**Product**
An inert, fibre-linked underwater vehicle with a tilting sensor head, for mine disposal training.

**Who needs it and why**
- Navies and contractors hire these vehicles from a shared pool to train crews in finding and approaching mines.
- Many crews use each vehicle. It gets knocked on deck and is turned round quickly between sorties.
- It carries no charge and no firing parts.

**Volume and price**
- 300 a year.
- Premium product: dependability outranks price.

**In the water**
- Sea water, 300 m deep, IP68.
- 6 knots ahead; able to turn on the spot, rise, sink and pitch at a standstill.
- One-hour sorties, mostly slow work with short sprints.
- Works up to 1,000 m from the ship on single-mode optical fibre.
- With power off and hull intact, it rises by itself.

**Head**
- Tilts from straight up to straight down in 10 s or less, against 15 N m, and holds its angle unpowered.
- Carries 1.5 kg of sensors from the pool's stock: a scanning sonar (74 mm diameter, M24 x 1.5 stem), a 28 mm camera and a lamp, all 24 V.
- Must survive being set down on the deck head first.

**Size, mass and loads**
- Within 1,700 x 550 x 500 mm at any head angle, to fit the transport case.
- 60 kg at most in air.
- One lifting point on top, good for 600 N.
- Each propulsion unit's mounting takes 150 N ahead.

**Power**
- 48 V, to suit the pool's chargers; 1,800 W rated.
- Nothing outside may be live when the vehicle is switched off.

**Deck and workshop**
- The ship provides a padded cradle under the body.
- Used fibre is replaced on deck without opening any dry space.
- A damaged propulsion unit is exchanged without opening the hull.

# The design

**What 300 m and six knots ask for**

At 300 m the sea presses with 30 bar, or 3 N/mm². That governs every dry space. Six knots is 3.1 m/s, a dynamic pressure of 4.9 kPa. With about 0.1 m² of frontal area and an assumed drag coefficient of 0.5, drag is near 250 N, or 125 N for each of two propellers. The 150 N mounting load covers that. Hard use adds knocks on whatever stands out, and a head that gets set down on its sonar.

**Where the fibre spool goes**

A spool on the ship would make the vehicle drag the fibre. At 0.4 mm diameter, 1,000 m has 1.26 m² of surface, and with a friction coefficient of 0.01 it adds about 62 N at full speed. So the spool rides in the flooded tail and the fibre lies still in the water. The winding room, 66 to 104 mm in diameter and 46 mm wide, holds 233 cm³. 1,560 m of 0.4 mm cord fill 84% of it, so the turns must nest; a loose winding would stand too high at the rounded lip.

**Moving without sideways thrust**

One stern propeller with rudders can't turn the vehicle at a standstill. Two flank thrusters, 364 mm apart, drive and turn it. For rise and pitch, a single vertical thruster amidships would give no pitch and would cut the dry hull in two. Two tunnels, in the flooded tail and bow, leave the hull whole. Nothing pushes the vehicle sideways, which I accept.

**A short dry hull and a lot of foam**

The dry hull runs from 300 to 872 mm ahead of the tail's end. It is turned from 6061-T6 tube, 224 mm outside. All round, its thinnest unsupported wall is 4 mm, so hoop stress is 3 x 112 / 4 = 84 MPa. Taken as 4 mm thick over its free 254 mm, the main hull would buckle at about 73 bar, or 57 bar if 70 mm longer. A small patch at the relief valve's flat is 3 mm, at about 112 MPa. Under the key's blind thread in the coupling ring 1.8 mm is left, but only 11 mm across. The sea's push on it makes about 21 MPa, and the ring's own hoop stress of 3 x 109 / 12.8 = 26 MPa adds up to three times that at a hole, so about 100 MPa in all. The front bulkhead's 110 kN rests on a ledge at 57 MPa. The rear one's 102 kN has a narrower ledge, at 77 MPa, or about 110 MPa in the widest stock tube. All are well under the alloy's yield of about 240 MPa.

The vehicle also needs lift. More dry hull could give it, but replacing the estimated 13 litres of foam would take about 340 mm of extra tube, and the length limit leaves about 160. Sealed rigid polyurethane of 320 kg/m³ therefore fills the spaces in tail, bow, arms and head. Four steel weights of 0.5 N trim it until about 4 N of lift remains.

**A head between two arms**

A one-sided pivot would take the sea's push on a 25 mm axle: 3 x 491 = 1.5 kN. Held fast in both arms, the axle has equal pushes at its ends, and they cancel. The drive sits dry inside the head and turns the head about the axle.

The brief's 15 N m at 21°/s is 5.5 W. A 30 W motor drives through 10:1, 2:1 and 50:1, 1,000:1 in all, so the train may waste four fifths of its power. The worm's lead angle is 4.8°, so it should hold without a brake. Its hardened steel runs on a bronze wheel rated at 30 N m.

A locked worm would take the whole blow when the head is set down. The wheel is therefore clamped between two plates by a 4.3 kN disc spring. It slips at 2 x 0.12 x 4,300 x 0.025 = 26 N m, and a hard push to one side of the pivot turns the head until its shell bears. A push straight through the pivot stays on the sonar. The encoder reads the axle, so the angle isn't lost.

**Getting torque through the wall of a thruster**

A shaft seal at 3,000 rpm and 30 bar would wear and leak. Instead a magnetic coupling works through a fixed titanium can with a 1.2 mm wall. The propeller runs on water-lubricated laminate bushes.

Each propeller needs 2 N m. Direct drive would take a motor more than four times as long as the chosen 38 mm stator. A 700 W motor at 15,000 rpm gives 0.45 N m; a 5:1 reducer, rated 2 N m and 3 N m peak, makes that about 2 N m after losses. Two 608 bearings carry the motor shaft.

The tunnels need only 0.4 N m at 3,200 rpm, or 134 W. There a flooded, potted 150 W motor drives the propeller directly on ceramic bearings, with no seal to fail.

On the pylon, 150 N at 70 mm from the hull is 10.5 N m. Over the 68 mm from the screws to the pylon's fore shoulder that pulls 154 N, shared by two M5 screws.

**Processes for 300 a year**

- Hull tubes, bulkheads, pods and lids are turned and milled; the sealing seats need it.
- Tail, bow halves and head shells are moulded in ASA. They are flooded covers that take knocks, and steel cups under the tail's and bow's screws keep the clamping off the plastic. Walls have draft, and the parting follows openings that lie across it.
- Fins, ducts and tunnel liners are moulded in PA6-GF30. One fin mould serves all four fins, 1,200 a year.
- Propellers come in three shapes and small numbers, so they are sintered in PA12.
- Plate and sheet pieces such as rails, weights and chassis are laser cut.
- Motors, reducers, bearings, magnets, worm wheel, connectors, drivers and sensors are bought.

**Power and cables**

A 48 V, 17 Ah pack holds 816 Wh and hangs low beneath the chassis. Outside cables end in moulded plugs on bulkhead sockets, each tight by itself. Flank thruster leads run through the pylons in sealed tubes with potted plugs, so a flooded pod doesn't flood the hull. The head's 6 mm cable lies in the port arm and enters through the hollow half of the axle. Each thruster's feed and each 24 V outlet has its own fuse or current limit. A magnet key, screwed into a blind thread in the coupling ring, holds the main contactor through a switch that is bonded inside the ring, and a diode keeps the charging pins dead.

**Building it and turning it round**

The chassis is built up on the rear bulkhead. Rear hull and coupling ring slide over it, the battery is hung, and the main hull slides home with the front bulkhead. Tail, thrusters, head and bow follow.

In service, ten screws release the tail. The spool then comes off by three screws and one optical plug, with the hull shut. A flank thruster pulls off its plug once two straps are open. For the electronics, four joint screws free the main hull, and the whole fore body slides ahead off battery and controller.

**Check against the brief**

- **300 m, IP68:** wall and ledge stresses hold; bulkheads and lids, with their many holes, are to be pressure tested. Freely held, the front bulkhead's plate bears 1.24 x 3 x 106² / 16² = 163 MPa, and the hole near its middle can double that, past yield. So the stress at the holes must be worked out first, with the rim's help, and the plates thickened if it stays too high.
- **6 knots:** to be tested. The drag estimate needs about 60% of the 1,260 W at the shafts, which is close to the best that such small propellers reach. If they fall short, propellers and ducts must grow.
- **Turn, rise, sink, pitch:** met by layout, with the tunnels' 70 N against 4 N of lift, and 35 x 0.812 = 28 N m to pitch. The righting moment is only about 5.0 N m, so the controller limits the propellers' summed torque to 0.9 N m, or 10° of heel.
- **One hour:** to be tested, and missed once the pack ages. At an estimated mean of 800 W a new pack lasts 61 minutes, with nothing in reserve for ageing. At 1,800 W it lasts 27 minutes. It needs a sixth string of cells, 816 x 6 / 5 = 979 Wh, and replacing at the latest when 18% of that is lost. The case is full, so a fourth bank of cells must go in, with about 70 mm more main hull: that displaces 28 N and weighs 10 N, and the 0.6 kg of cells takes 6 N. Arms, bow and head move ahead with it, so the balance fore and aft has to be worked out, and with it the place of the 28 - 10 - 6 = 12 N of weights that trim it.
- **1,000 m of fibre:** met in length, if wound precisely; payout is to be tested. Cord of 0.5 mm would reach 1,000 m only on a straight course, with none left to work there. Of 0.4 mm cord 1,560 m go in the same room, which leaves 560 m for that, but it is weaker and has yet to show that it pays out at six knots without breaking.
- **Rises unpowered:** with 0.78 kg of sensors about 4 N, of which an estimated 1.5 N is left at 300 m; to be tested. In fresh water it needs another float. There is no drop weight: with a leak it must climb on its tunnels, and without power it sinks.
- **Head:** 180° takes 8.6 s, met. Holding needs a friction coefficient above about 0.08 in the greased worm, so it is to be tested with vibration. The 15 N m is met on ratings; seal drag at depth is to be tested.
- **Sensors, 1.5 kg:** missed. Each has its own port, and 1.5 kg at 200 mm from the pivot asks only 3 N m. The lift is worked out with a sonar, camera and lamp of 0.78 kg together; a full 1.5 kg weighs up to 7 N more. Even with all four weights off, 4 + 2 - 7 = -1 N is left and it sinks. The longer hull must carry that set too, 4 + 18 - 6 - 7 = 9 N with the weights on; trimming with it is to be tested.
- **Set down on its head:** the clutch slips below the wheel's rating, but it can't help when the push runs straight through sonar and pivot; to be tested.
- **Size:** about 1,543 x 500 x 441 mm at the sonar's worst angles, and 1,613 mm long with the longer hull, met.
- **Mass:** nominally 50 kg; the estimate with foam is 54 kg. The longer hull displaces 2.8 litres more and, trimmed back to 4 N of lift, makes that about 57 kg; to be weighed.
- **Lifting, 600 N:** to be tested. At 57 kg the dead weight is 560 N, and some 10 litres of water still in tail and bow make it 660 N. For snatching in waves the gear is sized for twice that, 1,320 N. Taken as a free ring, the band bends beside the handle with 0.318 x 1,320 x 0.116 = 49 N m. In the plain 3 mm band that would be about 490 MPa, far past its yield. A doubler of the same sheet, welded on round 60° under the handle, brings it to 49,000 / 394 = 124 MPa and costs 1.6 N of lift. Beyond the doubler it is 105 MPa, and lower down the hull keeps the band from bending in. Handle and ears bear about 75 and 116 MPa. That keeps the factor of 4 usual for lifting gear below the steel's 500 MPa, but the band screws' preload bends the ears further, and has to be worked out and limited. Handle, welds and band are to be proof-loaded before the first lift.
- **150 N per thruster:** met at the pylon's screws; the straps' grip on the pod is to be tested.
- **48 V, 1,800 W:** 48 V is met. The four thrusters' rated 38 A is 1,824 W, and the 24 V rail adds up to 79 W, 1,903 W in all; peaks reach 57 A for some seconds. If 1,800 W is a ceiling, which the buyer must say, the controller has to hold the thrusters to 1,721 W.
- **Nothing live when off:** met by key, contactor and diode. In the tail, the key switch's own insulated lead would still carry a sensing signal, so the switch lies inside the hull and the key's magnet works it through the coupling ring. That reach, about 8 mm, is to be tested. The magnet is some 320 mm from the compass, which is calibrated with the key in.
- **Cradle:** met if it holds the hull more than 226 - 112 = 114 mm up, clear of the sonar; its height is to be asked of the buyer. The fins are too thin to stand on.
- **Fibre and thruster exchange with the hull shut:** met.
- **Knocks and quick turnround:** not shown. Fins, ducts and shells are to be knock-tested. Charging at 8 A takes 17 / 8 = 2.1 hours, or about two and a half with the larger pack; if the pool can't wait that long, charging socket and guard must be larger.
- **Magnetic coupling:** its slip torque must be shown to exceed 3 N m.
- **Price:** not costed.

The larger pack and the longer hull aren't in the model that follows. They hold up delivery to the pool.

design.py (build123d, millimetres) builds the pieces and their assembly, and ends with product, the parts list, where each made piece names the folder of its shop programs. Its other words: bodies: what moves as one, the first standing still; joins: how the copies of a body hold; joints: a tree, each at 0 in the pose drawn; couples: gears, screws, belts and cables; cables: drawn only; order: each copy with the way it comes from, and how far; show: about six seconds of the product at work; yearly: how many are made in a year; spec: the ratings, loads, sizes and flows of such a product; drives: what moves each axis; tools: tool points with their payload; balances: it walks, flies, swims or balances; unit: two parts of one bought reducer or screw. Part 1 of 5:

FILE: design.py
"""Fibre-tethered underwater vehicle with a tilting head, inert version: sonar, camera, lamp and trim plates in the head.

Stations (x) run forward from the end of the tail, y to port, z up from the hull's axis.
"""
import functools
import math
from collections import namedtuple

from build123d import *


# ---------------------------------------------------------------- Main sizes
AXIS_Z = 215  # the hull's axis above the tips of the lower fins
HULL_D, HULL_R = 224, 112
TAIL_SEAM, MID_SEAM, BOW_SEAM = 320, 540, 936
STERN_TUNNEL_X, BOW_TUNNEL_X = 218, 1030
POD_X, POD_Y, POD_D = 455, 182, 63  # aft face, axis and diameter of a thruster's pod
PIVOT_X, HEAD_R, CHEEK_Y, CHEEK_EDGE = 1317, 183, 110, 52
HEAD_DOWN, HEAD_SWING = 45, 90  # the tilt as drawn, and the travel each way from level
ARM_AFT, ARM_FORE, ARM_H, ARM_Y, ARM_T = 743, 1407, 72, 119, 28
BAND_X, BAND_W = 797, 64
FIN_ANGLES = (45, 135, 225, 315)
SIDES = (-1, 1)  # starboard, port

SPIGOT_PLAY, SLIDE_PLAY, GLUE_GAP, BOND_GAP = 0.1, 0.05, 0.06, 0.2  # off the shaft's diameter
PRESS = 0.09  # a plastic bush is so much larger than its seat
DRAFT = 0.6  # of moulded walls
SLOPE = math.tan(math.radians(DRAFT))
SHUT_OFF = 4  # degrees that an edge leans where a mould's halves shut on each other
COARSE = {3: 0.5, 4: 0.7, 5: 0.8, 6: 1.0, 8: 1.25}  # ISO 261 pitches
CLEARANCE = {3: 3.4, 4: 4.5, 5: 5.5, 6: 6.6, 8: 9}  # ISO 273 holes
HEAD_SUNK = 0.2  # a countersunk head lies so far under the face
CUP_D, CUP_SINK = 6.4, 10.6  # the steel cups under the fairings' screws: their shank, and the countersink that takes them
BEARING_BORE, BEARING_D, BEARING_W = 8, 22, 7  # bearing 608
JOURNAL, BEARING_SEAT, SLIDING_SEAT = 8.004, 21.99, 22.01  # k5, K7 and H7
FOAM_DENSITY = 0.32e-3  # g/mm3: rigid closed-cell polyurethane of the 300 m grade, sealed with two-pack paint
LOW = (Align.CENTER, Align.CENTER, Align.MIN)
HIGH = (Align.CENTER, Align.CENTER, Align.MAX)


# ---------------------------------------------------------------- Places
def cos(degrees):
    return math.cos(math.radians(degrees))


def sin(degrees):
    return math.sin(math.radians(degrees))


def polar(radius, degrees):
    return radius * cos(degrees), radius * sin(degrees)


def facing(origin, way, across):
    """A place whose z points along way and whose x along across."""
    return Plane(origin, across, way).location


def station(x, y=0, z=0, way=1):
    """A place that looks ahead (1) or aft (-1), with its y up."""
    return facing((x, y, z), (way, 0, 0), (0, way, 0))


def abeam(x, y, z, way=None):
    """A place that looks along y, outboard unless way says otherwise."""
    return facing((x, y, z), (0, way or math.copysign(1, y), 0), (1, 0, 0))


def around(x, angle, radius):
    """A place on the hull that looks outward: 0 degrees is port, 90 the top."""
    return facing((x, *polar(radius, angle)), (0, *polar(1, angle)), (1, 0, 0))


def radial(z, angle, radius):
    """A place on a turned piece that looks away from its axis."""
    return facing((*polar(radius, angle), z), (*polar(1, angle), 0), (0, 0, 1))


def under(x, y, z):
    """A place that looks down."""
    return facing((x, y, z), (0, 0, -1), (1, 0, 0))


def below(place, depth):
    return place * Pos(0, 0, -depth)


# ---------------------------------------------------------------- Turned sections and holes
Turning = namedtuple("Turning", "corners grooves threads", defaults=((), ()))
Groove = namedtuple("Groove", "d z width inside", defaults=(False,))
Screwed = namedtuple("Screwed", "d pitch start end male")
Drilling = namedtuple("Drilling", "place d depth through tap pitch thread sink spot spot_depth reamed", defaults=(False, 0, 0, 0, 0, 0, 0, False))
Gland = namedtuple("Gland", "cord depth width")  # static O-ring glands: about 20% squeeze, filled to 85% at most
BIG_GLAND, MID_GLAND, SMALL_GLAND = Gland(3.5, 2.85, 4.15), Gland(2, 1.55, 2.65), Gland(1.5, 1.15, 2)
# A big O-ring stands 1.3 proud on the diameter, so its socket is wider from the mouth to past the last cross hole: it clears the holes, and a ramp closes it.
EASED, RAMP_L, RAMP_PLAY = 1.6, 2.2, 0.5


def bevel(size):
    return chamfer, size


def radius(size):
    return fillet, size


def lead_in(d, z, along, wider):
    """Two corners of the 20 degree slope over which an O-ring slides: at the end z, and on the diameter d."""
    return [(d + wider * 0.7 * abs(along), z), (d, z + along)]


def ramp(d, z, way):
    """Two corners of the 20 degree ramp that leaves the eased diameter at z and runs that way to the sealing diameter d."""
    return [(d + EASED, z), (d, z + way * RAMP_L)]


def gland(seal, d, z):
    return Groove(d - 2 * seal.depth, z, seal.width)


def half_section(corners):
    """A turned piece's half section through (diameter, z) corners; a third entry bevels or rounds that corner."""
    with BuildSketch(Plane.XZ) as section:
        Polygon(*[(d / 2, z) for d, z, *_ in corners], align=None)
        for d, z, *edge in corners:
            for shape, size in edge:
                shape(section.vertices().sort_by_distance((d / 2, z, 0))[0], size)
    return section.sketch


def ring_section(inner, outer, z0, z1):
    return half_section([(inner, z0), (outer, z0), (outer, z1), (inner, z1)])


def turn(turning):
    """Revolves a section about z and cuts its grooves."""
    revolve(half_section(turning.corners), Axis.Z)
    outside = max(corner[0] for corner in turning.corners) + 2
    for d, z, width, inside in turning.grooves:
        revolve(ring_section(*((0, d) if inside else (d, outside)), z, z + width), Axis.Z, mode=Mode.SUBTRACT)


def plain(place, d, depth, through=True, spot=(0, 0)):
    return Drilling(place, d, depth, through, spot=spot[0], spot_depth=spot[1])


def reamed(place, d, depth, through=True, lead=0):
    return Drilling(place, d, depth, through, sink=lead, reamed=True)


def countersunk(place, screw, depth):
    return Drilling(place, CLEARANCE[screw], depth, True, sink=round(2.24 * screw + 2 * HEAD_SUNK, 2))


def cup_seat(place):
    return Drilling(place, CUP_D + SPIGOT_PLAY, 6, True, sink=CUP_SINK)


def tapped(place, d, depth, through=False, pitch=None, spot=(0, 0)):
    """A thread for a screw that goes in by depth; a blind one is tapped and drilled further."""
    pitch = pitch or COARSE[d]
    thread = round(depth + (2 if through else 1.6) * pitch, 1)
    return Drilling(place, round(d - pitch, 1), round(thread + 1.7 * pitch, 1), through, d, pitch, thread, 0, *spot)


def within(frame, holes):
    """The same holes, seen from a piece that stands at frame."""
    return [hole._replace(place=frame.inverse() * hole.place) for hole in holes]


def drill(holes, proud=2.5):
    """Cuts drilled, tapped, countersunk and spot-faced holes; blind ones end in the drill's point."""
    for hole in holes:
        mouth = hole.spot or hole.sink or hole.tap or hole.d
        corners = [(0, proud), (mouth, proud)]
        if hole.spot:
            corners += [(hole.spot, -hole.spot_depth), (hole.tap or hole.d, -hole.spot_depth)]
        if hole.sink:
            corners += [(hole.sink, 0), (hole.d, (hole.d - hole.sink) / 2)]
        if hole.tap:
            corners += [(hole.tap, -hole.thread), (hole.d, -hole.thread)]
        corners += [(hole.d, -hole.depth), (0, -hole.depth - 0.3 * hole.d)]
        add(Solid.revolve(half_section(corners).face(), 360, Axis.Z).moved(hole.place), mode=Mode.SUBTRACT, clean=False)


def outline(corners, plane=Plane.XY):
    """A flat shape through (x, y) corners; a third number rounds that corner."""
    with BuildSketch(plane) as shape:
        Polygon(*[corner[:2] for corner in corners], align=None)
        for x, y, *rounded in corners:
            for size in rounded:
                fillet(shape.vertices().sort_by_distance((x, y, 0))[0], size)
    return shape.sketch


def arch(r):
    """A half round that stands on a mould's parting; its feet run out straight, at the angle of a shut-off."""
    (x, y), foot = polar(r, SHUT_OFF), (r + sin(SHUT_OFF)) / cos(SHUT_OFF)
    with BuildSketch() as shape:
        with BuildLine():
            CenterArc((0, 0), r, SHUT_OFF, 180 - 2 * SHUT_OFF)
            Polyline((-x, y), (-foot, -1), (foot, -1), (x, y))
        make_face()
    return shape.sketch


# ---------------------------------------------------------------- Pressure hull, for 30 bar
SKIN_WALL = 4  # of the tail and bow fairings
SPIGOT_D, TAIL_SPIGOT, BOW_SPIGOT = 215.4, 20, 18  # under the fairings
REAR_BORE, MAIN_BORE = 203.2, 209.55  # of the stock tubes, whose radius strays by 0.6: nothing fits closely in them
SEAT_D, JOINT_D = 208, 216  # seal lands: of the rear bulkhead; of coupling ring and front bulkhead
SEAT_MOUTH, JOINT_MOUTH = SEAT_D + EASED, JOINT_D + EASED
BORED_DEPTH = 122  # the sockets are lightened so far
LIGHTENED_D, LIGHTENED = 211, ((66, 26), (108, 10))  # grooves in the rear hull, each side of the anodes
HULL_SEAM_X, HULL_SEAM, HULL_SEAM_EDGE = 393, (0.5, 0.3), 0.2  # a fine line round the rear hull: its width and depth, and its edges' chamfer
PLATE_T, BULKHEAD_L, RIM_WALL, RIM_SCREW_Z = 16, 40, 9, 9
BULKHEAD_SEALS, BULKHEAD_RAMP = (20, 29), 13.5
STERN_X, FRONT_X = TAIL_SEAM - TAIL_SPIGOT, 872  # the bulkheads' wet faces
FRAME_X = FRONT_X - RIM_SCREW_Z  # hull screws and arm screws
RING_X, RING_L, RING_BORE, RING_END_BORE = 478, 100, 192, 204  # both bores are turned
RING_SEALS, RING_RAMPS, RING_BAND = (4, 13, 82, 91), (24, 76), (29, 77)
RING_STOP_D, RING_STOP_W = 212, 4  # the rib in the rear hull that the ring stops on
RING_KEY_X, RING_KEY_D, RING_KEY_SLOT = (536, 544), 3, 3.175  # two dowels under the port pylon clock the hull tubes
JOINT_SCREW_X, JOINT_SCREW_ANGLES = 549, (90, 205, 270, 335)  # clear of the pods
VENT_X, VENT_SEAT, RELIEF_X, RELIEF_SEAT, ANODE_X, PUCK_X = 514, 107.2, 352, 108.5, 400, 900
KEY_X, KEY_ANGLE, KEY_SEAT, KEY_HEAD, KEY_THREAD_L = 522, 135, 108.4, (14, 1.5), 4  # the magnet key's blind thread in the coupling ring, over its switch
PUCK_SPOT = (34, 1.5)
LEAD_X, LEAD_D, LEAD_HOLE = 524, 12, 14.5  # the tube that takes a thruster's leads into the hull
PYLON_SEAT_Y = 126.5
ARM_SCREW_Z, ARM_SCREW_SEAT = 18, 9
SEAT_W, SEAT_DEPTH, SEAT_PLAY = 52, 4, 0.3  # the groove in an arm that takes saddle and root block
STAY_Y, STAY_Z = 68, 14  # the four stays of the stern tunnel
BOW_STAY_Y, BOW_STAY_FOOT_Z = 64, (7, -28)  # the two of the bow tunnel, and the screws in their feet
FIN_T, RAIL_T = 4.4, 12.7
RAIL_FOOT_HOLES, RAIL_FOOT_T = (66, 78), 12
TAB_SCREW_Y, TAB_PIN_Y, TAB_HOLE_Z = (32, 56), 44, -16  # of the chassis
WEIGHT_D, WEIGHT_T = 44, 4.76  # a trim weight: 0.5 N in water
AFT_WEIGHTS, FORE_WEIGHTS, AFT_STACK, FORE_STACK = (23, -72), (38, -64), 1, 1  # low on the bulkheads' wet faces
TUNNEL_LEAD_Z = -21
ATTITUDE_Z, ATTITUDE_SCREW_Y = 74, 13  # the compass sits on the front bulkhead, 110 from the cells and 200 from their poles

REAR_HULL_AT, MAIN_HULL_AT, RING_AT = station(STERN_X), station(MID_SEAM), station(RING_X)
REAR_BULKHEAD_AT, FRONT_BULKHEAD_AT = station(STERN_X), station(FRONT_X, way=-1)
TAIL_SCREW_X, BOW_SCREW_X = STERN_X + RIM_SCREW_Z, BOW_SEAM + 10
TAIL_SCREW_R = HULL_R - (TAIL_SEAM - TAIL_SCREW_X) * SLOPE
TAIL_SCREWS = [around(TAIL_SCREW_X, a, TAIL_SCREW_R) for a in (0, 180, *(fin + off for fin in FIN_ANGLES for off in (-6, 6)))]
STERN_SCREWS = [around(TAIL_SCREW_X, a, SPIGOT_D / 2) for a in (90, 270)]  # hold the bulkhead while the tail is off
FRAME_SCREWS = [around(FRAME_X, a, HULL_R) for a in (30, 150, 210, 330)]
BOW_SCREW_ANGLES = (45, 90, 135)  # of each half, all clear of the arms
BOW_SCREWS = [around(BOW_SCREW_X, a + half, HULL_R) for half in (0, 180) for a in BOW_SCREW_ANGLES]
ARM_SCREWS = [abeam(FRAME_X, s * (ARM_Y + ARM_T), z) for s in SIDES for z in (-ARM_SCREW_Z, ARM_SCREW_Z)]
SADDLE_SCREWS = [abeam(FRAME_X, s * (ARM_Y + SEAT_DEPTH), 0) for s in SIDES]
JOINT_SCREWS = [around(JOINT_SCREW_X, a, HULL_R) for a in JOINT_SCREW_ANGLES]
RING_KEYS = [around(x, 0, JOINT_MOUTH / 2) for x in RING_KEY_X]
PYLON_HOLES = ((LEAD_X, -14), (LEAD_X, 14))
PYLON_SCREWS = [abeam(x, s * PYLON_SEAT_Y, z) for s in SIDES for x, z in PYLON_HOLES]
LEAD_TUBES = [abeam(LEAD_X, s * HULL_R, 0) for s in SIDES]
ANODE_ANGLES, ANODE_SPOT = (30, 150), (17, 0.8)
ANODES = [around(ANODE_X, a, HULL_R) for a in ANODE_ANGLES]
PUCKS = [around(PUCK_X, a, HULL_R) for a in (90, 270)]
KEY_AT, KEY_SWITCH_AT = (around(KEY_X, KEY_ANGLE, r) for r in (KEY_SEAT, RING_BORE / 2))
STAY_HOLES = [(s * STAY_Y, z) for s in SIDES for z in (-STAY_Z, STAY_Z)]
BOW_STAY_FEET = [station(FRONT_X, s * BOW_STAY_Y, z) for s in SIDES for z in BOW_STAY_FOOT_Z]
ATTITUDE_FEET = [station(FRONT_X - PLATE_T, s * ATTITUDE_SCREW_Y, ATTITUDE_Z, -1) for s in SIDES]
FINS = [Rot(a, 0, 0) for a in FIN_ANGLES]
RAIL_SIDES = (-1, 1, -1, 1)  # each rail lies on the side of its fin that is further from the tunnel
RAILS = [fin * Pos(0, 0, side * (FIN_T + RAIL_T) / 2) for fin, side in zip(FINS, RAIL_SIDES)]
RAIL_FEET = [rail * station(STERN_X, r, way=-1) for rail in RAILS for r in RAIL_FOOT_HOLES]
CHASSIS_SCREWS = [station(STERN_X + PLATE_T, s * y, TAB_HOLE_Z) for s in SIDES for y in TAB_SCREW_Y]
CHASSIS_PINS = [station(FRONT_X - PLATE_T, s * TAB_PIN_Y, TAB_HOLE_Z, -1) for s in SIDES]
AFT_STACKS = [station(STERN_X, s * AFT_WEIGHTS[0], AFT_WEIGHTS[1], -1) for s in SIDES]
FORE_STACKS = [station(FRONT_X, s * FORE_WEIGHTS[0], FORE_WEIGHTS[1]) for s in SIDES]
# No cable passes a wall: each ends in a moulded plug, on a bulkhead socket that is tight by itself. The stern's are reached from the sides, the bow's from ahead.
STERN_PORTS = {"tunnel": (83, 0), "fibre": (78, 32)}
FRONT_PORTS = {"transponder": (20, 30), "altimeter": (-20, 30), "tunnel": (0, -4), "depth": (-70, 42), "head": (70, 42), "charge": (-38, 70), "antenna": (38, 70)}
STERN_SOCKETS = {name: station(STERN_X, y, z, -1) for name, (y, z) in STERN_PORTS.items()}
FRONT_SOCKETS = {name: station(FRONT_X, y, z) for name, (y, z) in FRONT_PORTS.items()}


def down_to(places, r_from, r_to):
    return [below(place, r_from - r_to) for place in places]


def anode_seat(place):
    return tapped(place, 4, 5.8, spot=ANODE_SPOT)


def key_slot(x):
    """The notch in a hull's end that slides over the ring's dowel at x."""
    with BuildSketch(Plane(around(x, 0, HULL_R - 5))) as slot:
        with Locations((MID_SEAM - x, 0)):
            SlotCenterToCenter(2 * abs(MID_SEAM - x), RING_KEY_SLOT)
    return slot.sketch


REAR_HULL_L, RING_STOP, STOP_RELIEF_W = MID_SEAM - STERN_X, RING_X - STERN_X, 55
REAR_HULL = Turning([
    (SPIGOT_D, 0, bevel(0.8)), (SPIGOT_D, TAIL_SPIGOT), (HULL_D, TAIL_SPIGOT, bevel(0.4)), (HULL_D, REAR_HULL_L, bevel(0.4)), (JOINT_MOUTH, REAR_HULL_L, bevel(0.4)),
    *ramp(JOINT_D, RING_STOP + RING_RAMPS[0] - RAMP_PLAY, -1), (JOINT_D, RING_STOP), (RING_STOP_D, RING_STOP), (RING_STOP_D, REAR_HULL_L - BORED_DEPTH), (REAR_BORE, REAR_HULL_L - BORED_DEPTH),
    (REAR_BORE, BULKHEAD_L), (SEAT_D, BULKHEAD_L), *ramp(SEAT_D, BULKHEAD_RAMP + RAMP_PLAY, 1)[::-1], (SEAT_MOUTH, 0, bevel(0.5))],
    [Groove(JOINT_D, RING_STOP - RING_STOP_W - STOP_RELIEF_W, STOP_RELIEF_W, True), Groove(HULL_D - 2 * HULL_SEAM[1], HULL_SEAM_X - STERN_X, HULL_SEAM[0]),
     *(Groove(LIGHTENED_D, z, width, True) for z, width in LIGHTENED)])
REAR_HULL_PORTS = within(REAR_HULL_AT, [
    tapped(around(RELIEF_X, 90, HULL_R), 16, 11, True, 1.5, (52, HULL_R - RELIEF_SEAT)), plain(around(VENT_X, 90, HULL_R), 20, 8), plain(around(KEY_X, KEY_ANGLE, HULL_R), 20, 8), *map(anode_seat, ANODES)])
REAR_HULL_HOLES = within(REAR_HULL_AT, [
    *(plain(place, CLEARANCE[4], 6) for place in down_to(TAIL_SCREWS, TAIL_SCREW_R, SPIGOT_D / 2)), *(countersunk(place, 4, 6) for place in STERN_SCREWS),
    *(plain(place, CLEARANCE[5], 9) for place in down_to(PYLON_SCREWS, PYLON_SEAT_Y, HULL_R)), *(plain(place, LEAD_HOLE, 8) for place in LEAD_TUBES)])


def make_rear_hull():
    with BuildPart() as hull:
        turn(REAR_HULL)
        chamfer(hull.edges().filter_by(lambda e: e.is_closed and abs(e.radius - HULL_R) < 0.01 and abs(e.arc_center.Z + STERN_X - HULL_SEAM_X) < 1), HULL_SEAM_EDGE)
        extrude(REAR_HULL_AT.inverse() * key_slot(RING_KEY_X[0]), 6, mode=Mode.SUBTRACT)
        drill(REAR_HULL_PORTS + REAR_HULL_HOLES)
    return hull.part


MAIN_HULL_L = BOW_SEAM - MID_SEAM
FRONT_SHOULDER = FRONT_X - BULKHEAD_L - MID_SEAM
MAIN_HULL = Turning([
    (HULL_D, 0, bevel(0.4)), (HULL_D, MAIN_HULL_L, bevel(0.4)), (JOINT_MOUTH, MAIN_HULL_L, bevel(0.5)), *ramp(JOINT_D, FRONT_X - MID_SEAM - BULKHEAD_RAMP - RAMP_PLAY, -1),
    (JOINT_D, FRONT_SHOULDER), (MAIN_BORE, FRONT_SHOULDER),  # this ledge bears the front bulkhead's 110 kN at 57 MPa, and at 71 in the widest tube
    (MAIN_BORE, BORED_DEPTH), (JOINT_D, BORED_DEPTH - 12),  # this slope squeezes the battery's cooling pads
    *ramp(JOINT_D, RING_X + RING_RAMPS[1] + RAMP_PLAY - MID_SEAM, 1)[::-1], (JOINT_MOUTH, 0, bevel(0.4))])
MAIN_HULL_PORTS = within(MAIN_HULL_AT, [plain(place, 24.5, 7, spot=PUCK_SPOT) for place in PUCKS])
MAIN_HULL_HOLES = within(MAIN_HULL_AT, [
    *(countersunk(place, 5, 6) for place in FRAME_SCREWS + JOINT_SCREWS), *(plain(place, CLEARANCE[6], 8) for place in down_to(ARM_SCREWS, ARM_Y + ARM_T, HULL_R)),
    *(plain(place, CLEARANCE[4], 6) for place in down_to(SADDLE_SCREWS, ARM_Y + SEAT_DEPTH, HULL_R))])


def make_main_hull():
    with BuildPart() as hull:
        turn(MAIN_HULL)
        extrude(MAIN_HULL_AT.inverse() * key_slot(RING_KEY_X[1]), 6, mode=Mode.SUBTRACT)
        drill(MAIN_HULL_PORTS + MAIN_HULL_HOLES)
    return hull.part


BOW_COLLAR_AT, BOW_COLLAR_L, BOW_COLLAR_BORE = station(FRONT_X), BOW_SEAM + BOW_SPIGOT - FRONT_X, 207
BOW_COLLAR = Turning([
    (JOINT_MOUTH - SPIGOT_PLAY, 0, bevel(0.8)), (JOINT_MOUTH - SPIGOT_PLAY, BOW_COLLAR_L - BOW_SPIGOT), (SPIGOT_D, BOW_COLLAR_L - BOW_SPIGOT), (SPIGOT_D, BOW_COLLAR_L, bevel(0.8)),
    (BOW_COLLAR_BORE, BOW_COLLAR_L, bevel(0.5)), (BOW_COLLAR_BORE, 0, bevel(0.5))])
BOW_COLLAR_PORTS = within(BOW_COLLAR_AT, [tapped(place, 24, 6, True, 1.5) for place in down_to(PUCKS, HULL_R, JOINT_MOUTH / 2)])
BOW_COLLAR_HOLES = within(BOW_COLLAR_AT, [tapped(place, 4, 4.2, True) for place in down_to(BOW_SCREWS, HULL_R, SPIGOT_D / 2)])


def make_bow_collar():
    """Carries the bow fairing; the stems of transponder and altimeter screw it into the main hull"""
    with BuildPart() as collar:
        turn(BOW_COLLAR)
        drill(BOW_COLLAR_PORTS + BOW_COLLAR_HOLES)
    return collar.part


RING = Turning([
    *lead_in(JOINT_D - SPIGOT_PLAY, 0, 2, -1), *ramp(JOINT_D - SPIGOT_PLAY, RING_RAMPS[0], -1)[::-1],
    *ramp(JOINT_D - SPIGOT_PLAY, RING_RAMPS[1], 1), *lead_in(JOINT_D - SPIGOT_PLAY, RING_L, -2, -1)[::-1],
    (RING_END_BORE, RING_L, bevel(0.5)), (RING_END_BORE, RING_BAND[1]), (RING_BORE, RING_BAND[1], bevel(1)),
    (RING_BORE, RING_BAND[0], bevel(1)), (RING_END_BORE, RING_BAND[0]), (RING_END_BORE, 0, bevel(0.5))],
    [gland(BIG_GLAND, JOINT_D, z) for z in RING_SEALS])
RING_PORTS = within(RING_AT, [
    tapped(around(VENT_X, 90, JOINT_MOUTH / 2), 10, 14, True, 1, (20, JOINT_MOUTH / 2 - VENT_SEAT)),
    tapped(around(KEY_X, KEY_ANGLE, JOINT_MOUTH / 2), 12, JOINT_MOUTH / 2 - KEY_SEAT + KEY_THREAD_L, False, 1, (16, JOINT_MOUTH / 2 - KEY_SEAT))])
RING_HOLES = within(RING_AT, [
    *(tapped(place, 5, 7.4) for place in down_to(PYLON_SCREWS, PYLON_SEAT_Y, JOINT_MOUTH / 2)), *(tapped(place, 5, 7) for place in down_to(JOINT_SCREWS, HULL_R, JOINT_MOUTH / 2)),
    *(reamed(place, LEAD_D, 15, lead=13.4) for place in down_to(LEAD_TUBES, HULL_R, JOINT_MOUTH / 2)), *(reamed(place, RING_KEY_D, 8, False) for place in RING_KEYS)])


def make_coupling_ring():
    """Joins the two hull tubes and carries the pylons"""
    with BuildPart() as ring:
        turn(RING)
        drill(RING_PORTS + RING_HOLES)
    return ring.part


def bulkhead_turning(seat):
    rim = seat - 2 * RIM_WALL
    return Turning([(0, 0), (seat + EASED - SPIGOT_PLAY, 0, bevel(0.5)), *ramp(seat - SPIGOT_PLAY, BULKHEAD_RAMP, 1), (seat - SPIGOT_PLAY, BULKHEAD_L, bevel(0.3)),
                    (rim, BULKHEAD_L, bevel(0.5)), (rim, PLATE_T, radius(3)), (0, PLATE_T)],
                   [gland(BIG_GLAND, seat, z) for z in BULKHEAD_SEALS])


REAR_BULKHEAD, FRONT_BULKHEAD = bulkhead_turning(SEAT_D), bulkhead_turning(JOINT_D)
REAR_BULKHEAD_FACE = within(REAR_BULKHEAD_AT, [
    *(tapped(place, 12, PLATE_T, True, 1) for place in STERN_SOCKETS.values()), *(tapped(place, 5, 8) for place in RAIL_FEET),
    *(tapped(place, 6, 8) for place in [station(STERN_X, y, z, -1) for y, z in STAY_HOLES] + AFT_STACKS)])
REAR_BULKHEAD_HOLES = within(REAR_BULKHEAD_AT, [
    *(tapped(place, 4, 9.3) for place in down_to(TAIL_SCREWS, TAIL_SCREW_R, SEAT_MOUTH / 2) + down_to(STERN_SCREWS, SPIGOT_D / 2, SEAT_MOUTH / 2)),
    *(tapped(place, 5, 7.8) for place in CHASSIS_SCREWS)])
FRONT_BULKHEAD_FACE = within(FRONT_BULKHEAD_AT, [
    *(tapped(place, 12, PLATE_T, True, 1) for place in FRONT_SOCKETS.values()), *(tapped(place, 5, 8) for place in BOW_STAY_FEET), *(tapped(place, 6, 8) for place in FORE_STACKS)])
FRONT_BULKHEAD_HOLES = within(FRONT_BULKHEAD_AT, [
    *(tapped(place, 5, 9) for place in down_to(FRAME_SCREWS, HULL_R, JOINT_MOUTH / 2)), *(tapped(place, 4, 6.2) for place in down_to(SADDLE_SCREWS, ARM_Y + SEAT_DEPTH, JOINT_MOUTH / 2)),
    *(tapped(place, 6, 10.8) for place in down_to(ARM_SCREWS, ARM_Y + ARM_T, JOINT_MOUTH / 2)), *(reamed(place, 5, 9, False) for place in CHASSIS_PINS),
    *(tapped(place, 4, 6) for place in ATTITUDE_FEET)])


def make_rear_bulkhead():
    with BuildPart() as bulkhead:
        turn(REAR_BULKHEAD)
        drill(REAR_BULKHEAD_FACE + REAR_BULKHEAD_HOLES)
    return bulkhead.part


def make_front_bulkhead():
    with BuildPart() as bulkhead:
        turn(FRONT_BULKHEAD)
        drill(FRONT_BULKHEAD_FACE + FRONT_BULKHEAD_HOLES)
    return bulkhead.part


def weight_outline():
    with BuildSketch() as disc:
        Circle(WEIGHT_D / 2)
        Circle(CLEARANCE[6] / 2, mode=Mode.SUBTRACT)
    return disc.sketch


def make_trim_weight():
    """Stacked under the tail and the bow bottom until the closed vehicle lies level with about 4 N of lift, of which 1.5 N are left at 300 m"""
    with BuildPart() as weight:
        extrude(weight_outline(), WEIGHT_T)
    return weight.part


# ---------------------------------------------------------------- Tail, fins and fibre spool
TAIL_EDGE, EYE_D, MOUTH_D = 85, 26, 110
TAIL_L = TAIL_SEAM - 0.3
FIN_AFT, FIN_FORE, FIN_TIP, FIN_TIP_FORE, FIN_TIP_ROUND, FIN_EDGE = 45, 300, 302.5, 182, 80, 1.6
FIN_SLIT = 4.763  # a stock cutter's width
FIN_BEVEL_W, FIN_BEVEL = 15, 1.2  # of the leading edge, on each face
TONGUE_R, RAIL_R, FIN_SCREW_R, FIN_SCREW_X = 87, (85, 101), 93.5, (126, 280)
STRIP_X, STRIP_W, STRIP_T, STRIP_SCREW_X = (118, 288), 13, 3.04, 148  # a lower fin is clamped under a strip, with a third screw
RAIL_AFT, SPOOL_PLATE_T = 112, 3.04
CAPSULE_X, CAPSULE_R, CAPSULE_L, CAPSULE_D, CAPSULE_CONE, CAPSULE_SCREW, CAPSULE_SEAT = 110, 276, 116, 38, 22, 33, 11
FLUSH_ANGLE, FLUSH_HOLES = 165, ((252, 9), (276, 11))
TAIL_AT = station(0)


def tail_radius(x):
    return HULL_R - (TAIL_SEAM - x) * SLOPE


def tail_section(wall=0, end=TAIL_L):
    return half_section([(0, wall), (2 * (tail_radius(wall) - wall), wall, radius(TAIL_EDGE - wall)), (2 * (tail_radius(end) - wall), end), (0, end)])


def on_tail(x):
    return around(x, FLUSH_ANGLE, tail_radius(x))


TAIL_HOLES = within(TAIL_AT, [*map(cup_seat, TAIL_SCREWS), *(plain(on_tail(x), d, 6) for x, d in FLUSH_HOLES)])


def make_tail_moulding():
    with BuildPart() as tail:
        revolve(tail_section(), Axis.Z)
        revolve(tail_section(SKIN_WALL, TAIL_L + 1), Axis.Z, mode=Mode.SUBTRACT)
        Cylinder(EYE_D / 2, 4 * SKIN_WALL, mode=Mode.SUBTRACT)
    return tail.part


def make_tail():
    with BuildPart() as tail:
        add(make_tail_moulding())
        with Locations((0, 0, STERN_TUNNEL_X)):
            Cylinder(MOUTH_D / 2, 2 * HULL_D, rotation=(90, 0, 0), mode=Mode.SUBTRACT)
        for angle in FIN_ANGLES:
            with BuildSketch(Plane(radial(FIN_AFT - 1, angle, HULL_R + 2))):
                with Locations((TAIL_L / 2, 0)):
                    SlotCenterToCenter(TAIL_L, FIN_SLIT)
            extrude(amount=-26, mode=Mode.SUBTRACT)
        drill(TAIL_HOLES)
    return tail.part


def make_upper_fin():
    """A swept plate with a bevelled leading edge; its tongue is screwed to a rail, and its nib closes the tail's slit."""
    with BuildPart() as fin:
        add(extrude(outline([
            (FIN_AFT, 97, 2), (RAIL_AFT + 2, 97, 3), (RAIL_AFT + 6, TONGUE_R, 3), (STERN_X - 2, TONGUE_R, 3), (STERN_X - 2, 108, 1), (TAIL_L, 108, 1.8), (TAIL_L, HULL_R, 1.8),
            (FIN_FORE, HULL_R, 2), (FIN_TIP_FORE, FIN_TIP, FIN_TIP_ROUND), (FIN_AFT, FIN_TIP, 4)]), FIN_T / 2, both=True, mode=Mode.PRIVATE))
        fillet(fin.edges().group_by(Axis.Z)[0] + fin.edges().group_by(Axis.Z)[-1], FIN_EDGE)
        edge = Vector(FIN_TIP_FORE - FIN_FORE, FIN_TIP - HULL_R)
        across = Plane((FIN_FORE, HULL_R, 0), (edge.Y, -edge.X, 0), edge).offset(2 * FIN_EDGE)
        for s in SIDES:
            wedge = [(-2 * FIN_BEVEL_W, FIN_T / 2 + FIN_BEVEL), (FIN_BEVEL_W, FIN_T / 2 + FIN_BEVEL), (FIN_BEVEL_W / 3, FIN_T / 2 - FIN_BEVEL * 4 / 3)]
            extrude(outline([(x, s * y) for x, y in wedge], across), edge.length, dir=edge, mode=Mode.SUBTRACT)
        with Locations(*[(x, FIN_SCREW_R) for x in FIN_SCREW_X]):
            Hole(CLEARANCE[5] / 2)
    return fin.part


LOWER_SCREW_X = sorted((*FIN_SCREW_X, STRIP_SCREW_X))
LOWER_FIN_HOLES = [plain(Pos(x, r, FIN_T / 2), CLEARANCE[5], FIN_T + 1) for x, r in [*((CAPSULE_X + s * CAPSULE_SCREW, CAPSULE_R) for s in SIDES), (STRIP_SCREW_X, FIN_SCREW_R)]]


def make_lower_fin():
    """It is no foot: ashore and on deck the vehicle lies in a cradle under its hull."""
    with BuildPart() as fin:
        add(make_upper_fin())
        drill(LOWER_FIN_HOLES)
    return fin.part


def strip_outline():
    with BuildSketch() as strip:
        with Locations((sum(STRIP_X) / 2, FIN_SCREW_R)):
            RectangleRounded(STRIP_X[1] - STRIP_X[0], STRIP_W, 3)
        with Locations(*[(x, FIN_SCREW_R) for x in LOWER_SCREW_X]):
            Circle(CLEARANCE[5] / 2, mode=Mode.SUBTRACT)
    return strip.sketch


def make_fin_strip():
    with BuildPart() as strip:
        extrude(strip_outline(), STRIP_T / 2, both=True)
    return strip.part


def capsule_body():
    half, shoulder = CAPSULE_L / 2, CAPSULE_L / 2 - CAPSULE_CONE
    with BuildPart() as body:
        revolve(outline([(-half, 0), (half, 0), (half, 6, 3), (shoulder, CAPSULE_D / 2, 8), (-shoulder, CAPSULE_D / 2, 8), (-half, 6, 3)]), Axis.X)
    return body.part


CAPSULE_DRILLINGS = [plain(under(CAPSULE_SCREW, 0, FIN_T / 2), CLEARANCE[5], CAPSULE_SEAT), tapped(under(-CAPSULE_SCREW, 0, FIN_T / 2), 5, CAPSULE_SEAT, True)]


def make_capsule_casting(stock=0):
    with BuildPart() as capsule:
        add(capsule_body())
        for s in SIDES:
            add(Pos(s * CAPSULE_SCREW, 0) * Solid.revolve(half_section([(0, CAPSULE_SEAT), (10.4, CAPSULE_SEAT, radius(0.6)), (10.4, CAPSULE_D), (0, CAPSULE_D)]).face(), 360, Axis.Z), mode=Mode.SUBTRACT)
        split(bisect_by=Plane.XY.offset(FIN_T / 2 - stock))
    return capsule.part


def make_capsule():
    """Half of a solid keel weight at a lower fin's tip: one hole is plain, the other tapped."""
    with BuildPart() as capsule:
        add(make_capsule_casting())
        drill(CAPSULE_DRILLINGS, 1)
    return capsule.part


RAIL_OUTLINE = [(RAIL_AFT, RAIL_R[0]), (STERN_X - RAIL_FOOT_T, RAIL_R[0], 2), (STERN_X - RAIL_FOOT_T, 59), (STERN_X, 59), (STERN_X, RAIL_R[1]), (RAIL_AFT, RAIL_R[1])]
RAIL_END_R = sum(RAIL_R) / 2
RAIL_HOLES = [
    *(tapped(Pos(x, FIN_SCREW_R, RAIL_T / 2), 5, RAIL_T, True) for x in LOWER_SCREW_X), *(plain(station(STERN_X, r), CLEARANCE[5], RAIL_FOOT_T + 1) for r in RAIL_FOOT_HOLES),
    tapped(station(RAIL_AFT, RAIL_END_R, way=-1), 4, 7)]


def make_fin_rail():
    with BuildPart() as rail:
        extrude(outline(RAIL_OUTLINE), RAIL_T / 2, both=True)
        drill(RAIL_HOLES)
    return rail.part


SPOOL_X = RAIL_AFT - SPOOL_PLATE_T
SPOOL_AT = station(SPOOL_X, way=-1)
SPOOL_PLATE_AT = station(SPOOL_X)
SPOOL_PLATE_SCREWS = [rail * station(SPOOL_X, RAIL_END_R, way=-1) for rail in RAILS]
SPOOL_PLATE_SIZE, SPOOL_PLATE_ROUND, PLATE_WINDOW_R, PLATE_WINDOW_D = (164, 131), 8, 46, 24
PLATE_SLOT_W = 6  # open to the side like the float's channel behind it, so the spool's lead is laid in and its plug passes nothing
SPOOL_D, SPOOL_LIP_D, SPOOL_L, SPOOL_FLANGE, BARREL_D, BARREL_BORE = 120, 112, 64, 5, 66, 56
WINDING_D, WINDING_W, LIP_ROUND = 104, 46, 6
FEED_Y, FEED_Z, FEED_W = (-2, 22), 34.7, 3.175  # the slot in the flange, tangent to the barrel
SPOOL_SCREWS = [Pos(*polar(20, a), SPOOL_FLANGE) for a in (90, 210, 330)]
SPOOL_PLATE_HOLES = within(SPOOL_PLATE_AT, [tapped(below(SPOOL_AT * place, SPOOL_FLANGE), 3, SPOOL_PLATE_T, True) for place in SPOOL_SCREWS])


def spool_plate_blank():
    with BuildSketch() as blank:
        RectangleRounded(*SPOOL_PLATE_SIZE, SPOOL_PLATE_ROUND)
        with Locations(*[(place.position.Y, place.position.Z) for place in SPOOL_PLATE_SCREWS]):
            Circle(CLEARANCE[4] / 2, mode=Mode.SUBTRACT)
        with PolarLocations(PLATE_WINDOW_R, 6):
            Circle(PLATE_WINDOW_D / 2, mode=Mode.SUBTRACT)
        with Locations((polar(PLATE_WINDOW_R, 60)[0], FEED_Z)):
            Rectangle(SPOOL_PLATE_SIZE[0], PLATE_SLOT_W, align=(Align.MIN, Align.CENTER), mode=Mode.SUBTRACT)
        fillet(blank.vertices().filter_by(lambda v: v.X > 0 and abs(abs(v.Y - FEED_Z) - PLATE_SLOT_W / 2) < 0.01), 2)
    return blank.sketch


def make_spool_plate():
    with BuildPart() as plate:
        extrude(spool_plate_blank(), SPOOL_PLATE_T)
        drill(SPOOL_PLATE_HOLES)
    return plate.part


SPOOL = Turning([
    (12, 0), (SPOOL_D, 0, bevel(0.5)), (SPOOL_D, SPOOL_L / 2), (SPOOL_LIP_D, SPOOL_L / 2), (SPOOL_LIP_D, SPOOL_L, radius(LIP_ROUND)),
    (BARREL_BORE, SPOOL_L, bevel(1)), (BARREL_BORE, SPOOL_FLANGE), (12, SPOOL_FLANGE)],
    [Groove(BARREL_D, SPOOL_FLANGE, WINDING_W)])
SPOOL_HOLES = [
    *(plain(under(*tuple(place.position)[:2], 0), CLEARANCE[3], SPOOL_FLANGE + 1) for place in SPOOL_SCREWS),
    *(plain(radial(SPOOL_FLANGE + WINDING_W / 2, a, BARREL_D / 2), 8, 7) for a in range(0, 360, 60))]


def make_spool():
    """A fixed drum with flood holes. The first turn leaves the barrel through the flange, bedded in resin; the last peels off over a lip that is round on both sides"""
    with BuildPart() as spool:
        turn(SPOOL)
        fillet(spool.edges().filter_by(GeomType.CIRCLE).sort_by_distance((0, SPOOL_LIP_D / 2, SPOOL_FLANGE + WINDING_W))[0], LIP_ROUND)
        with BuildSketch():
            with Locations((-sum(FEED_Y) / 2, FEED_Z)):
                SlotCenterToCenter(FEED_Y[1] - FEED_Y[0], FEED_W)
        extrude(amount=SPOOL_FLANGE, mode=Mode.SUBTRACT)
        drill(SPOOL_HOLES)
    return spool.part


STERN_FLOAT_R, STERN_FLOAT_L = 105.3, 98


def stern_float_outline():
    with BuildSketch() as section:
        Circle(STERN_FLOAT_R)
        for angle, side in zip(FIN_ANGLES, RAIL_SIDES):
            with Locations(Rot(0, 0, angle) * Pos(RAIL_R[1] + 3, side * 4.5)):
                RectangleRounded(43, 27, 6.5, mode=Mode.SUBTRACT)
        with Locations((polar(PLATE_WINDOW_R, 60)[0] - 10, FEED_Z - 1.5)):  # the channel of the spool's lead
            RectangleRounded(STERN_FLOAT_R, 19, 6.5, align=(Align.MIN, Align.CENTER), mode=Mode.SUBTRACT)
    return section.sketch


def make_stern_float():
    """Bonded to the spool plate; it wraps the aft side of the tunnel"""
    with BuildPart() as block:
        extrude(stern_float_outline(), STERN_FLOAT_L, taper=DRAFT)
        with Locations((0, 0, STERN_TUNNEL_X - RAIL_AFT)):
            Cylinder(LINER_D / 2 + 1, HULL_D, rotation=(90, 0, 0), mode=Mode.SUBTRACT)
    return block.part


TAIL_FLOAT_X = (15, 106)


def tail_float_envelope():
    aft, fore = TAIL_FLOAT_X
    with BuildPart() as block:
        revolve(tail_section(SKIN_WALL + 0.1), Axis.Z)
        with Locations((0, 0, aft)):
            Box(HULL_D, HULL_D, fore - aft, align=LOW, mode=Mode.INTERSECT)
    return block.part


def fin_root_rooms():
    with BuildPart() as rooms:
        with BuildSketch(Plane.XY.offset(TAIL_FLOAT_X[1])):
            with PolarLocations(HULL_R, len(FIN_ANGLES), FIN_ANGLES[0]):
                RectangleRounded(40, 15, 6)
        extrude(amount=FIN_AFT - TAIL_FLOAT_X[1], taper=SHUT_OFF)
    return rooms.part


def make_tail_float():
    """Bonded into the tail's dome, round the spool; its funnel leads the fibre to the eye"""
    aft, fore = TAIL_FLOAT_X
    with BuildPart() as block:
        add(tail_float_envelope())
        revolve(half_section([(0, aft), (40, aft), (SPOOL_D + 8, 46, radius(10)), (SPOOL_D + 11, fore), (0, fore)]), Axis.Z, mode=Mode.SUBTRACT)
        add(fin_root_rooms(), mode=Mode.SUBTRACT)
    return block.part


# ---------------------------------------------------------------- Bow fairing, in an upper and a lower half
BOW_AFT, BOW_FORE, SCALLOP_R = BOW_SEAM + 0.3, 1206, 136
MOUTH_H, MOUTH_W, MOUTH_ROUND, MOUTH_DRAFT = 153.5, 115, 58, 1  # the section where the fairing meets the head
FLARE = ((930, 0), (965, 0), (1000, 0.01), (1035, 0.06), (1070, 0.18), (1105, 0.36), (1140, 0.57), (1175, 0.8), (1210, 1.03))  # station, share of that section
VENTS, VENT_Y, VENT_W = ((957, 986), (1117, 1196)), 47, 3.5
POST_X, POST_Z = 1105, 132
HATCH_X, HATCH_L, HATCH_W, HATCH_Z, HATCH_SLOPE = 1166, 52, 28, 136, 15
CHANNEL_X, CHANNEL_W, CHANNEL_TOP, CHANNEL_END_TOP, CHANNEL_WALL = 1100, 88, 70, 103, 3  # the sonar swings into it
CHANNEL_ROOT = 1.5  # the radius between its wall and the inside of the skin
ARM_CABLE_X, ARM_CABLE_D = 968, 16
SPLICE_X, SPLICE_W, SPLICE_H, SPLICE_Y = 1154, 18, 104, 98.5  # ties the halves together behind each arm
SPLICE_ANGLES = (10, 21)  # of its screw in the upper half, and of that in the lower half, which is reached under the arm
LINER_BORE, LINER_D = 107, 114.2
SOCKET_AT = Pos(HATCH_X - 10 * cos(HATCH_SLOPE), 0, HATCH_Z - 10 * sin(HATCH_SLOPE)) * Rot(0, -HATCH_SLOPE, 0)
BOW_HOLES = [cup_seat(place) for place in BOW_SCREWS[:len(BOW_SCREW_ANGLES)]]
SOCKET_HOLE = [plain(SOCKET_AT, 12.5, 6)]


def mouth_radius(angle, wall):
    """Distance from the axis to the fairing's front section: a circle with two flats and round shoulders."""
    high, wide, corner = MOUTH_H - 1.05 * wall, MOUTH_W - wall, MOUTH_ROUND - wall
    y, z = polar(high - corner, MOUTH_DRAFT + math.degrees(math.acos((wide - corner) / (high - corner))))
    angle = min(angle, 180 - angle)
    if angle <= math.degrees(math.atan2(z + corner * sin(MOUTH_DRAFT), y + corner * cos(MOUTH_DRAFT))):
        return wide / cos(angle - MOUTH_DRAFT)
    if angle >= math.degrees(math.atan2(z, y)):
        return high
    along = y * cos(angle) + z * sin(angle)
    return along + math.sqrt(corner ** 2 - y * y - z * z + along * along)


def on_bow(x, angle):
    """A place on the fairing's skin that looks outward."""
    def skin(along, a):
        (x0, s0), (x1, s1) = next(pair for pair in zip(FLARE, FLARE[1:]) if along < pair[1][0])
        return Vector(along, *polar(HULL_R + (mouth_radius(a, 0) - HULL_R) * (s0 + (s1 - s0) * (along - x0) / (x1 - x0)), a))
    ahead = skin(x + 1, angle) - skin(x - 1, angle)
    return facing(skin(x, angle), (skin(x, angle + 1) - skin(x, angle - 1)).cross(ahead), ahead)


KEEL_UP = Rot(180, 0, 0)
TOP_SPLICE_SCREWS, BOTTOM_SPLICE_SCREWS = ([on_bow(SPLICE_X, a) for a in (angle, 180 - angle)] for angle in SPLICE_ANGLES)
TOP_HOLES, BOTTOM_HOLES = (BOW_HOLES + [cup_seat(place) for place in places] for places in (TOP_SPLICE_SCREWS, BOTTOM_SPLICE_SCREWS))
INSERT_D, INSERT_L = 5, 6  # heat-set, M4
SPLICE_SCREWS = TOP_SPLICE_SCREWS + [KEEL_UP * place for place in BOTTOM_SPLICE_SCREWS]
CUP_FOOT = -SKIN_WALL - 0.05  # a cup's foot lands on spigot or insert before the plastic does
SPLICE_INSERTS = [below(place, -CUP_FOOT) for place in SPLICE_SCREWS]
SPLICE_HOLES = [plain(below(place, SKIN_WALL), INSERT_D, 14) for near, far in (TOP_SPLICE_SCREWS, BOTTOM_SPLICE_SCREWS) for place in (near, KEEL_UP * far)]


@functools.cache
def bow_body(wall=0, past=0):
    """The upper half of the flare, wall inside its skin; past carries it below the parting."""
    sections = []
    for x, share in FLARE:
        points = [(x, *polar((HULL_R - wall) * (1 - share) + mouth_radius(a, wall) * share, a)) for a in range(0, 181, 6)]
        arch = Edge.make_spline(points, [(0, -sin(MOUTH_DRAFT) * share, s) for s in (1, -1)], parameters=list(range(len(points))))
        feet = [Vector(x, points[k][1], -past) for k in (-1, 0)]
        corners = [Vector(points[-1]), *(feet if past else []), Vector(points[0])]
        sections.append(Wire([arch, *(Edge.make_line(a, b) for a, b in zip(corners, corners[1:]))]))
    return Solid.make_loft(sections)


def bow_reliefs():
    """What is open at the parting: the scallop round the head's cheeks and the way of the arms' cables."""
    with BuildPart() as reliefs:
        for x, r in ((PIVOT_X, SCALLOP_R), (ARM_CABLE_X, ARM_CABLE_D / 2)):
            extrude(Plane.XZ * Pos(x, 0) * arch(r), HULL_D, both=True)
    return reliefs.part

def bow_half():
    with BuildPart() as half:
        add(bow_body())
        add(bow_body(SKIN_WALL, 1), mode=Mode.SUBTRACT)
        with Locations((BOW_AFT, 0, 0)):
            Box(BOW_FORE - BOW_AFT, 400, 400, align=(Align.MIN, Align.CENTER, Align.CENTER), mode=Mode.INTERSECT)
        add(bow_reliefs(), mode=Mode.SUBTRACT)
        with Locations((BOW_TUNNEL_X, 0, 0)):
            Cone(LINER_D / 2 + 0.3, LINER_D / 2 + 0.3 - 140 * SLOPE, 140, align=LOW, mode=Mode.SUBTRACT)
    return half.part


def hatch(grown):
    """The sloping recess of the charging socket, grown by a wall."""
    with BuildPart() as recess:
        with BuildSketch(Plane.XY.offset(115)):
            with Locations((HATCH_X, 0)):
                SlotOverall(HATCH_L + 2 * grown, HATCH_W + 2 * grown)
        extrude(amount=50, taper=-2)
        split(bisect_by=Plane(SOCKET_AT).offset(-grown))
    return recess.part


def post_pad(shrunk):
    with BuildPart() as pad:
        with Locations((POST_X, 0, POST_Z - shrunk)):
            Cone(15.5 - shrunk, 13 - shrunk, 22 - shrunk + 2 * bool(shrunk), align=HIGH)
    return pad.part


def make_bow_top_moulding():
    with BuildPart() as top:
        add(bow_half())
        add(post_pad(0) - bow_body(SKIN_WALL / 2, 1))
        add(post_pad(3), mode=Mode.SUBTRACT)
        with Locations((POST_X, 0, POST_Z)):
            Cylinder(CLEARANCE[6] / 2, 10, mode=Mode.SUBTRACT)
        add(hatch(3) & bow_body(SKIN_WALL / 2, 1))
        add(hatch(0), mode=Mode.SUBTRACT)
        with BuildSketch(Plane.XY.offset(85)):
            for aft, fore in VENTS:
                with Locations(*[((aft + fore) / 2, s * VENT_Y) for s in SIDES]):
                    SlotOverall(fore - aft, VENT_W)
        extrude(amount=70, mode=Mode.SUBTRACT)
    return top.part


def make_bow_top():
    with BuildPart() as top:
        add(make_bow_top_moulding())
        drill(TOP_HOLES + SOCKET_HOLE)
    return top.part


def channel(grown, lean):
    """The sonar's channel from its inner edge out through the skin, grown by a wall and drafted by lean."""
    with BuildPart() as room:
        with BuildSketch(Plane.XY.offset(CHANNEL_TOP)):
            with Locations((CHANNEL_X - grown, 0)):
                RectangleRounded(160, CHANNEL_W + 2 * grown, 8 + grown, align=(Align.MIN, Align.CENTER))
        extrude(amount=100, taper=-lean)
    return room.part


def channel_sweep():
    """What the head and the sonar's end sweep through the channel's walls."""
    with BuildPart() as sweep:
        with Locations((PIVOT_X, 0, 0)):
            Cylinder(HEAD_R + 2, CHANNEL_W + 20, rotation=(90, 0, 0))
        with BuildSketch(Plane.XY.offset(CHANNEL_END_TOP)):
            with Locations((CHANNEL_X + CHANNEL_WALL, 0)):
                Rectangle(18, CHANNEL_W - 6, align=(Align.MAX, Align.CENTER))
        extrude(amount=-40, taper=-SHUT_OFF)
    return sweep.part


def make_bow_bottom_moulding():
    """Drawn keel up, as it is moulded."""
    with BuildPart() as bottom:
        add(bow_half())
        add((channel(CHANNEL_WALL, 1) & bow_body(SKIN_WALL / 2, 1)) - channel_sweep())
        inside = bow_body(SKIN_WALL, 1).shell()
        fillet(bottom.edges(Select.NEW).filter_by(lambda e: e.length > 2 * SKIN_WALL and inside.distance_to(e @ 0.5) < 0.01), CHANNEL_ROOT)
        add(channel(0, 1), mode=Mode.SUBTRACT)
        split(bisect_by=Plane.YZ.offset(BOW_FORE), keep=Keep.BOTTOM)
    return bottom.part


def make_bow_bottom():
    with BuildPart() as bottom:
        add(make_bow_bottom_moulding())
        drill(BOTTOM_HOLES)
    return bottom.part


def make_splice():
    """Lies on the inside of both halves across their seam; two of its four holes take inserts, for port or for starboard"""
    with BuildPart() as splice:
        with BuildSketch(Plane.XZ.offset(-SPLICE_Y)):
            with Locations((SPLICE_X, 0)):
                RectangleRounded(SPLICE_W, SPLICE_H, 4)
        extrude(amount=-20)
        split(bisect_by=Plane.XY)
        add(bow_body(SKIN_WALL, 1), mode=Mode.INTERSECT)
        mirror(about=Plane.XY)
        drill(SPLICE_HOLES, 1)
    return splice.part


CUP_TOP, CUP_MOUTH = -0.1, countersunk(Pos(), 4, SKIN_WALL).sink
SCREW_CUP = Turning([
    (CLEARANCE[4], CUP_FOOT), (CUP_D, CUP_FOOT, bevel(0.2)), (CUP_D, (CUP_D - CUP_SINK) / 2), (CUP_SINK - 0.6, -0.3), (CUP_SINK - 0.6, CUP_TOP),
    (CUP_MOUTH + 2 * CUP_TOP, CUP_TOP), (CLEARANCE[4], (CLEARANCE[4] - CUP_MOUTH) / 2)])


def make_screw_cup():
    """Set in a fairing with epoxy, it takes the wedge and the clamping of a countersunk head off the plastic"""
    with BuildPart() as cup:
        turn(SCREW_CUP)
    return cup.part


# ---------------------------------------------------------------- Motor parts that all four thrusters share
STATOR_D, STATOR_BORE, ROTOR_D, ROTOR_SEAT = 50, 25, 24, 12  # frameless brushless motor
CAP_REGISTER, CAP_THREAD, MOUTH_L, CHAMBER_D = 56, 54, 18, 44
CAP_L = 30
END_FLOAT, WAVE_SPRING = 1, (17, 21.5)  # behind the bearing in the cap, taken up by a wave spring
MOTOR_LEAD_D = 5


def motor_mouth(end):
    """Corners of the bore that takes the nose cap, from a housing's end face in to the stator's seat."""
    return [*lead_in(CAP_REGISTER, end, -1, 1), (CAP_REGISTER, end - 6.5), (CAP_THREAD, end - 6.5), (CAP_THREAD, end - MOUTH_L), (STATOR_D, end - MOUTH_L, bevel(0.5))]


def mouth_relief(end):
    return Groove(CAP_THREAD + 0.4, end - MOUTH_L, 2, True)


def mouth_thread(end):
    return Screwed(CAP_THREAD, 1, end - 6.5, end - MOUTH_L + 2, False)


CAP_SEAL_Z, CAP_FLOOR = -4, 11
CAP_DRAIN_D, CAP_DRAIN_R = 5, 19
NOSE_CAP = Turning([
    (0, CAP_L), (POD_D, CAP_L, radius(29)), (POD_D, 0, bevel(0.3)), (CAP_REGISTER - SLIDE_PLAY, 0), (CAP_REGISTER - SLIDE_PLAY, -6), (CAP_THREAD, -6), (CAP_THREAD, -15, bevel(0.8)),
    (46, -15, bevel(0.5)), (46, 0), (SLIDING_SEAT, 0, bevel(0.5)), (SLIDING_SEAT, BEARING_W + END_FLOAT), (17, BEARING_W + END_FLOAT), (17, CAP_FLOOR), (0, CAP_FLOOR)],
    [gland(SMALL_GLAND, CAP_REGISTER, CAP_SEAL_Z), Groove(CAP_THREAD - 1.6, -8, 2)], [Screwed(CAP_THREAD, 1, -15, -8, True)])
TUNNEL_CAP = NOSE_CAP._replace(grooves=NOSE_CAP.grooves[1:])
CAP_DRAINS = [plain(under(0, 0, CAP_FLOOR), CAP_DRAIN_D, CAP_L - CAP_FLOOR + 1), *(plain(under(*polar(CAP_DRAIN_R, a), 0), CAP_DRAIN_D, CAP_L - 2) for a in (0, 120, 240))]


def make_nose_cap():
    """Screwed in by hand; the drag of its O-ring keeps it from shaking loose."""
    with BuildPart() as cap:
        turn(NOSE_CAP)
    return cap.part


def make_tunnel_cap():
    """It hangs dome down and drains: the can by the ring of holes, the bearing's well by the middle one. A pin spanner in the ring tightens it, on threadlocker"""
    with BuildPart() as cap:
        turn(TUNNEL_CAP)
        drill(CAP_DRAINS, 1)
    return cap.part


# ---------------------------------------------------------------- Flank thrusters; z runs forward from the pod's aft face, x inboard
PODS = [station(POD_X, -POD_Y), station(POD_X, POD_Y) * Rot(0, 0, 180)]
POD_L, BARRIER_SEAT = 135, 44
REDUCER_D, REDUCER_Z, WEB_Z, REDUCER_PCD, REDUCER_RATIO = 42, 14, (50, 60), 33, 5
POD_STATOR_Z, POD_LEAD_Z = 77, LEAD_X - POD_X
FLANGE_T, CAN_D, CAN_BORE, CAN_END, STUB_D, STUB_END, STUD_END = 6, 30, 27.6, -56, 12, -72, -85
WASHER_LAND = 1.6  # centres the propeller's washer; the nut's 5 N m press it on the stub's shoulder at 70 MPa
SPIDER_T, SPIDER_ARM, SPIDER_PCD, DIAGONALS = 7.94, 7, 53, (45, 135, 225, 315)
SPIDER_Z = -FLANGE_T - SPIDER_T
DUCT_D, DUCT_EXIT_D, DUCT_LIP, DUCT_WAIST, DUCT_END, DUCT_BORE, DUCT_EXIT_BORE = 136, 120, -3, -20, -83, 128, 113
LUG_W, LUG_T, LUG_END, VANE_SCREW_Z = 18, 3.2, -119, -110
VANE_W, VANE_T, VANE_ROUND, VANE_FORE, VANE_AFT = 112, 8, 3, -89, -172
PROP_D, PROP_PITCH, PROP_Z, HUB_D, HUB_FORE, MAGNET_D, MAGNET_Z = 116, 120, -42, 50, -15, 42, (-49, -19)
SPIDER_SCREWS = [under(*polar(SPIDER_PCD / 2, a), SPIDER_Z) for a in DIAGONALS]
REDUCER_SCREWS = [Pos(*polar(REDUCER_PCD / 2, a), WEB_Z[1]) for a in DIAGONALS]
DUCT_SCREW_R = DUCT_D / 2 - 0.55
